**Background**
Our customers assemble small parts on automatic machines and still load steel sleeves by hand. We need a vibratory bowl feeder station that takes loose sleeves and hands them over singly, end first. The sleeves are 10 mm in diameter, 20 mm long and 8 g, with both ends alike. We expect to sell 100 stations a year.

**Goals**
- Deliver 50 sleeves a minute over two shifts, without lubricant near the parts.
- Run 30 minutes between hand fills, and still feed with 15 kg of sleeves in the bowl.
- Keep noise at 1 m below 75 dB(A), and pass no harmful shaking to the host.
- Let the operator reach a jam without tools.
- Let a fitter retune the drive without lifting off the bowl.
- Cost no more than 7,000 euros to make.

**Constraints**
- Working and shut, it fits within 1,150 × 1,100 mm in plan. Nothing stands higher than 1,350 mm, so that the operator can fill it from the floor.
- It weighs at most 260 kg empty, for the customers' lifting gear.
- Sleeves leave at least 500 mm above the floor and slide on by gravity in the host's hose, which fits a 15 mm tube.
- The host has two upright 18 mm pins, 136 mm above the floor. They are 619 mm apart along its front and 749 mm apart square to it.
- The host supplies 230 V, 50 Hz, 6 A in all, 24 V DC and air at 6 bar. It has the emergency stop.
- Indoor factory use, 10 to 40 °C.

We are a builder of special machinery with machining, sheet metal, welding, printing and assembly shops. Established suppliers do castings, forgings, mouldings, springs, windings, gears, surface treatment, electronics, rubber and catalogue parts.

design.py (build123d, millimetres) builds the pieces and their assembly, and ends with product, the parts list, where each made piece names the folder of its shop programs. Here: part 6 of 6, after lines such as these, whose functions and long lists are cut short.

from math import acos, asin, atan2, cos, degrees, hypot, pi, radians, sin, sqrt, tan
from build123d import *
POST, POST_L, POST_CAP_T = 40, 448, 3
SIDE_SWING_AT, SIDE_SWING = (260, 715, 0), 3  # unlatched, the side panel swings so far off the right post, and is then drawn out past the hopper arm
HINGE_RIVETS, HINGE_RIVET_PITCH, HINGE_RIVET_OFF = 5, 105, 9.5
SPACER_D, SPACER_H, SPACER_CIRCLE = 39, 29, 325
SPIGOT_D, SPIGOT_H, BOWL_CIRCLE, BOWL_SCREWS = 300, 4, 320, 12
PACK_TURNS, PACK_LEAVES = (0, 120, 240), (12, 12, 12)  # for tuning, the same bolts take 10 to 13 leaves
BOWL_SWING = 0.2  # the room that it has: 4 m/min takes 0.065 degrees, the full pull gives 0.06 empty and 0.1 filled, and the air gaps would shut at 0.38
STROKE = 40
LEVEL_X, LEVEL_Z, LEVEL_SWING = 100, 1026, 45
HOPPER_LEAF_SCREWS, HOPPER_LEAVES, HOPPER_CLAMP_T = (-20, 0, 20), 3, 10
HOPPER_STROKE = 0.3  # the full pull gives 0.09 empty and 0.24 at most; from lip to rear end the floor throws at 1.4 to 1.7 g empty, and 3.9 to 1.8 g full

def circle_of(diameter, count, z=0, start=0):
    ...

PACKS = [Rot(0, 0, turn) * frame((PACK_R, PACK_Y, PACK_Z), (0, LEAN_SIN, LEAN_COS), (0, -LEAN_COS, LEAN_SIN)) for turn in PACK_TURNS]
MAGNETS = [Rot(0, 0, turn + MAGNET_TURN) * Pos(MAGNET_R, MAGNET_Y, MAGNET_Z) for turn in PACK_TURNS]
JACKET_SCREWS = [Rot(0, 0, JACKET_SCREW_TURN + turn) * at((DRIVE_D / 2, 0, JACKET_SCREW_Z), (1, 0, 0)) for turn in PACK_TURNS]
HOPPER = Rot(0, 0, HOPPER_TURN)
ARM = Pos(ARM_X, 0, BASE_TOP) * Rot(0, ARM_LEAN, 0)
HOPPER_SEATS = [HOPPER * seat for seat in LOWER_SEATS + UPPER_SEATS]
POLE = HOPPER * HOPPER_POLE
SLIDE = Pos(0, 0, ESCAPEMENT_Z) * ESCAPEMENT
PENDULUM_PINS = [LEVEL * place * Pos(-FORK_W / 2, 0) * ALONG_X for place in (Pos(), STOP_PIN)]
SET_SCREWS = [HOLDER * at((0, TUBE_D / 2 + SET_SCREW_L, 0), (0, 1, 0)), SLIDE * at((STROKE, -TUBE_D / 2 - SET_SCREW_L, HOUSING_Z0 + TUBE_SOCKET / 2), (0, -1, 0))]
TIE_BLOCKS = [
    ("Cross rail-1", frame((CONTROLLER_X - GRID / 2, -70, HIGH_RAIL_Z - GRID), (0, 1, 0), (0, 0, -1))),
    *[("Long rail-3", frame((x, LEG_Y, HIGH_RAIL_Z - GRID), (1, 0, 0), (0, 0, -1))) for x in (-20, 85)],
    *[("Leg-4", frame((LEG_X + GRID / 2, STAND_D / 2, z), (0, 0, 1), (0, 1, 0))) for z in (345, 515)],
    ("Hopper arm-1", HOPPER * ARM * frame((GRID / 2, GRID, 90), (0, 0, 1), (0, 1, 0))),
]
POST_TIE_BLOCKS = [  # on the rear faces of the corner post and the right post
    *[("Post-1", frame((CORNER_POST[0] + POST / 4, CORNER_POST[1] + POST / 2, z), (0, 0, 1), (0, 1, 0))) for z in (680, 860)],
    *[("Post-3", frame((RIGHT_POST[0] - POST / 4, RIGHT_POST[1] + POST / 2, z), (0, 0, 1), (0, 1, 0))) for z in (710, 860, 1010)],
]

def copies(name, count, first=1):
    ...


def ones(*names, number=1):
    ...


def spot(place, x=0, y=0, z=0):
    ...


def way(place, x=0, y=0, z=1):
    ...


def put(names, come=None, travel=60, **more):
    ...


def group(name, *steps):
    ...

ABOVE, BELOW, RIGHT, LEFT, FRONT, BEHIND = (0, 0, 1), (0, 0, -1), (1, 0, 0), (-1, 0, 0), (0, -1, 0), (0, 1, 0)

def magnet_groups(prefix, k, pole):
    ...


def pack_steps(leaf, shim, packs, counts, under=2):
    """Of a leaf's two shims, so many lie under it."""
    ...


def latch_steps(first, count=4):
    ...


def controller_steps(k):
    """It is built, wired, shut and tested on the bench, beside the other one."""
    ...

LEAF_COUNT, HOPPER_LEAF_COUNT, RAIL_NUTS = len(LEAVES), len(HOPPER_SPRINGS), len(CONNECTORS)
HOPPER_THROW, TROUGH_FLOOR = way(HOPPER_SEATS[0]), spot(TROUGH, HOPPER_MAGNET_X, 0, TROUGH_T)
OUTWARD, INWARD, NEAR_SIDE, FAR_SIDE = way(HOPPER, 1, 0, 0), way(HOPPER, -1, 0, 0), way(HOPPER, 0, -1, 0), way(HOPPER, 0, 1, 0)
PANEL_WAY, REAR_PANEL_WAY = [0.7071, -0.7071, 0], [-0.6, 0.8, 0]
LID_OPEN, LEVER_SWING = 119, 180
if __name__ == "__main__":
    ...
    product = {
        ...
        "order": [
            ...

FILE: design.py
            *[step for k, pole in enumerate(MAGNETS) for step in magnet_groups("", k + 1, pole)],
            *[group(f"jacket {k}", put(f"Jacket-{k}"), put(f"Jacket strap-{k}", way(JACKET_SCREWS[k % 3]))) for k in (1, 2, 3)],
            group("top", put("Top casting-1"), *[put(f"@armature {k}", BELOW) for k in (1, 2, 3)], put(copies("Armature screw", 6), ABOVE)),
            group("bowl drive", put("Counter mass-1"), put(["Cable gland-5", "Drive terminal-1", "Earth lock washer-1"], ABOVE), put(["Earth screw-1", *copies("Terminal screw", 2)], ABOVE), *[put(f"@magnet {k}", ABOVE) for k in (1, 2, 3)],
                  put(copies("Magnet washer", 6), ABOVE), put(copies("Magnet screw", 6), ABOVE), put("@top", ABOVE, 120),
                  *pack_steps("Leaf spring", "Spring shim", PACKS, PACK_LEAVES),
                  *[put(names, way(pack, z=side), 85) for k, pack in enumerate(PACKS, 1) for names, side in (
                      (ones("Spring clamp", "Spring nut", number=k), 1), (f"Spring bolt-{k}", 1), (f"Pack washer-{k}", -1), (f"Upper spring bolt-{k}", -1))],
                  put(copies("Rubber buffer", 3), BELOW), put("Drive plate-1", BELOW), put(copies("Buffer washer", 3), BELOW), put(copies("Buffer screw", 3), BELOW),
                  *[put(f"@jacket {k}", ABOVE, 220) for k in (1, 2, 3)], *[put(f"Jacket screw-{k + 1}", way(place), 20) for k, place in enumerate(JACKET_SCREWS)]),
            put("@bowl drive", ABOVE), *[put(f"Drive plate screw-{k + 1}", path=[[0, 0, -70], spot(place)]) for k, place in enumerate(circle_of(SPACER_CIRCLE, 4))],
            *controller_steps(1), *controller_steps(2),
            *[step for k in (1, 2) for step in (put(f"@controller {k}", RIGHT, 200), put(copies("Controller screw", 2, 2 * k - 1), LEFT), put(ones("Drive plug", "Sensor plug", number=k), RIGHT))],
            put("Earth lock washer-7", LEFT, 20), put("Earth screw-7", LEFT, 20), put("Stand earth washer-1", ABOVE, 20), put("Stand earth screw-1", ABOVE, 20),
            group("bowl", put("Bowl wall-1"), put("Bowl track-1", BELOW, 160), put("Track ramp-1", BELOW), put("Bowl floor-1", BELOW), put("Selector rail-1", ABOVE), put(ones("Bowl outlet", "Wiper"), ABOVE)),
            put("@bowl", ABOVE), put("Mounting ring-1", ABOVE, 170), put(copies("Bowl screw", BOWL_SCREWS), ABOVE, 170),
            *[put(name, ABOVE, 170) for name in ones("Centre post", "Bowl centre", "Centre screw")],

            group("escapement", put("Escapement pillar-1"), put("Escapement shoe-1", BELOW), put(copies("Pillar screw", 2), BELOW),
                  put("Escapement housing-1", ABOVE), put(copies("Pillar screw", 2, 3), ABOVE),
                  put(ones("Cylinder body", "Cylinder rod"), way(SLIDE, -1, 0, 0)), put("Nose set screw-1", BELOW, 20), *[put(nut, way(SLIDE, 1, 0, 0), 110) for nut in copies("Rod nut", 2)], put("Escapement slide-1", ABOVE),
                  put(["Cylinder cap screw-1", *copies("Reed switch", 2)], way(SLIDE, -1, 0, 0), 100),
                  *[put(ones("Throttle valve", "Release ring", "Throttle knob", number=k), way(SLIDE, 0, 1, 0)) for k in (1, 2)],
                  put("Escapement cover-1", ABOVE), put(copies("Escapement washer", 4), ABOVE), put(copies("Escapement screw", 4), ABOVE),
                  put("Drop tube-1", BELOW, 120), put("Tube set screw-2", way(SET_SCREWS[1]), 20)),
            put("@escapement", ABOVE, 500), put(copies("Shoe screw", 2), ABOVE, 30),
            group("corner post", put("Post-1"), put("Post slot nut-3", ABOVE, 130)),
            put("@corner post", LEFT), put(copies("Post screw", 2), BELOW),
            group("magazine", put("Magazine tube-1"), put("Tube holder-1", BELOW, 240), put("Tube set screw-1", BEHIND, 20), put("Backlog sensor-1", FRONT), put(copies("Backlog screw", 2), ABOVE, 25)),
            put("@magazine", ABOVE, 320), put("Tube holder screw-1", BEHIND, 30),
            put("Post-2", LEFT), put(copies("Post screw", 2, 3), BELOW),
            group("level switch", put("Level fork-1"), put("Level pendulum-1", FRONT), put(copies("Pendulum pin", 2), LEFT),
                  *[put(f"Pin clip-{k + 1}", way(place, -1, 0, 0), 10) for k, place in enumerate(PENDULUM_PINS)], put("Level sensor-1", BEHIND), put("Sensor lock nut-1", BEHIND)),
            group("right post", put("Post-3"), put(copies("Post slot nut", 2), ABOVE), put("Level bracket-1", FRONT),
                  put(copies("Level bracket screw", 2), FRONT), put("@level switch", BELOW), put(copies("Level fork screw", 2), ABOVE)),
            put("@right post", ABOVE, 480), put(copies("Post screw", 2, 5), BELOW, 40), put(copies("Post tie block", len(POST_TIE_BLOCKS)), BEHIND, 15),
            group("rear post", put("Post-4"), put("Slot edging-1", ABOVE, POST_L + 10)), put("@rear post", ABOVE, 480), put(copies("Post screw", 2, 7), BELOW),

            group("rear panel", put("Rear panel-1"), *latch_steps(5), put("Rear liner-1", [-v for v in REAR_PANEL_WAY]), put("Rear trim-1", ABOVE)),
            group("front panel", put("Front panel-1"), *latch_steps(1), put("Front liner-1", (-0.7071, 0.7071, 0)), put("Front trim-1", ABOVE)),
            put("@rear panel", ABOVE, 480), put("@front panel", ABOVE, 480),
            put(["Corner post cap-1", *copies("Lid post cap", 3)], ABOVE),
            group("lid", put(ones("Rear lid", "Front lid")), put(ones("Piano hinge rear", "Piano hinge front"), ABOVE),
                  put(copies("Hinge washer", 2 * HINGE_RIVETS), BELOW), put(copies("Hinge rivet", 2 * HINGE_RIVETS), ABOVE),
                  put("Collar frame-1", ABOVE), put(copies("Collar side", 2), ABOVE), put("Collar front-1", ABOVE)),
            put(copies("Lid spacer", 3), ABOVE), put("@lid", ABOVE), put(copies("Lid screw", 3), ABOVE),

            put("Hopper arm-1", way(HOPPER * ARM)), put(copies("Arm screw", 4), way(HOPPER * ARM, z=-1)),
            put(copies("Slot nut", 2, RAIL_NUTS + 1), way(HOPPER * ARM), 200), put(copies("Tray spacer", 2), NEAR_SIDE, 20), put("Bin tray-1", NEAR_SIDE, 20), put(copies("Tray screw", 2), NEAR_SIDE, 40),
            put("Hopper shelf-1", ABOVE), put(copies("Arm screw", 4, 5), way(HOPPER * ARM)),
            *magnet_groups("hopper ", 1, POLE),
            group("trough", put("Trough-1"), put(ones("Trough back", "Trough gate"), ABOVE, 140), put(copies("Trough boss", 6), BELOW), put("Trough carrier-1", BELOW), put(copies("Short trough screw", 2), BELOW)),
            group("hopper top", put("Upper support-1"), put("@hopper armature 1", BELOW), put(copies("Hopper armature screw", 2), ABOVE),
                  put("@trough", ABOVE), put(copies("Trough washer", 4), BELOW), put(copies("Long trough screw", 4), BELOW)),
            group("hopper", put("Lower support-1"), put("Cable gland-6", BELOW), put(["Drive terminal-2", "Earth lock washer-2"], ABOVE), put(["Earth screw-2", *copies("Terminal screw", 2, 3)], ABOVE),
                  *pack_steps("Hopper leaf spring", "Hopper shim", HOPPER_SEATS[:2], [HOPPER_LEAVES] * 2, under=1),
                  put(copies("Hopper clamp", 2), HOPPER_THROW, 40), put(copies("Hopper clamp screw", 6), HOPPER_THROW, 40),
                  put("@hopper magnet 1", ABOVE), put(copies("Hopper magnet washer", 2), ABOVE), put(copies("Hopper magnet screw", 2), ABOVE),
                  put("@hopper top", ABOVE),
                  *[put(names, path=[way(HOPPER_SEATS[2], z=travel), spot(HOPPER, 0, 90)]) for names, travel in ((copies("Hopper clamp", 2, 3), 25), (copies("Hopper clamp screw", 6, 7), 36))],
                  put("Counterweight-1", OUTWARD), put(copies("Counterweight screw", 2), OUTWARD, 90), put(copies("Hopper mount", 4), BELOW),
                  put("End cover-1", INWARD), put(copies("End cover screw", 2), INWARD),
                  *[put(names, side) for k, side in ((1, NEAR_SIDE), (2, FAR_SIDE)) for names in (f"Side cover-{k}", [f"Blanking plug-{k}", f"Rear cover screw-{k}", *copies("Side cover screw", 2, 2 * k - 1)])]),
            put("@hopper", ABOVE, 150), *[put(copies("Mount screw", 4)[k::2], path=[[0, 0, -29], spot(HOPPER, 30, y)]) for k, y in enumerate((-100, 100))],
            group("hopper cover", put("Hopper cover-1"), put("Cover edging-1", in_place="wound")),  # the strip is mitred and pushed on round the pane
            put("@hopper cover", ABOVE),
            group("side panel", put("Side panel-1"), *latch_steps(9, 2), put("Side liner-1", INWARD), put("Side trim-1", ABOVE)),
            put("@side panel", NEAR_SIDE, 300, turn={"at": list(SIDE_SWING_AT), "axis": list(ABOVE), "angle": SIDE_SWING}),
            put("Bin-1", path=[[0, 0, 60], spot(HOPPER, 0, -200)]),
            *[put(f"Tie block-{k + 1}", way(place), 20) for k, (_, place) in enumerate(TIE_BLOCKS)],
            put(copies("Host plug", 3), ABOVE), put("Host plug-4", BEHIND, 120), put(copies("Reed plug", 2) + copies("Cable marker", 2), LEFT),
        ],
        "show": [
            {"move": {"lid": LID_OPEN}, "seconds": 1},
            *[{"move": {"hopper": s * HOPPER_STROKE, "bowl": -s * BOWL_SWING, "level": LEVEL_SWING * (k + 1) / 8}, "seconds": 0.15} for k, s in enumerate((1, -1) * 4)],
            *[{"move": {"hopper": 0, "bowl": -s * BOWL_SWING, "escapement": STROKE * stroke / 2}, "seconds": 0.25} for s, stroke in zip((1, -1) * 6, (1, 2, 1, 0) * 3)],
            {"move": {"bowl": 0, "level": 0, "lid": 0}, "seconds": 1},
        ],
        "spec": {
            "size": [1010, 975, 1208],
            "grams": 235000,
            "volts": 230,
            "watts": 200,  # an estimate; the magnets draw about 990 VA
            "loads": [{"on": "Bowl centre-1", "newtons": 200, "way": list(BELOW)}, {"on": "Trough-1", "newtons": 150, "way": list(BELOW), "at": TROUGH_FLOOR}],
            "mates": [["Leg-2", "slot I8"], ["Post-1", "slot I5"]],
            "work": [{"drive": "escapement", "by": "fluid", "out": "escapement", "travel": STROKE, "newtons": 20, "rated": 90}],
        },
    }
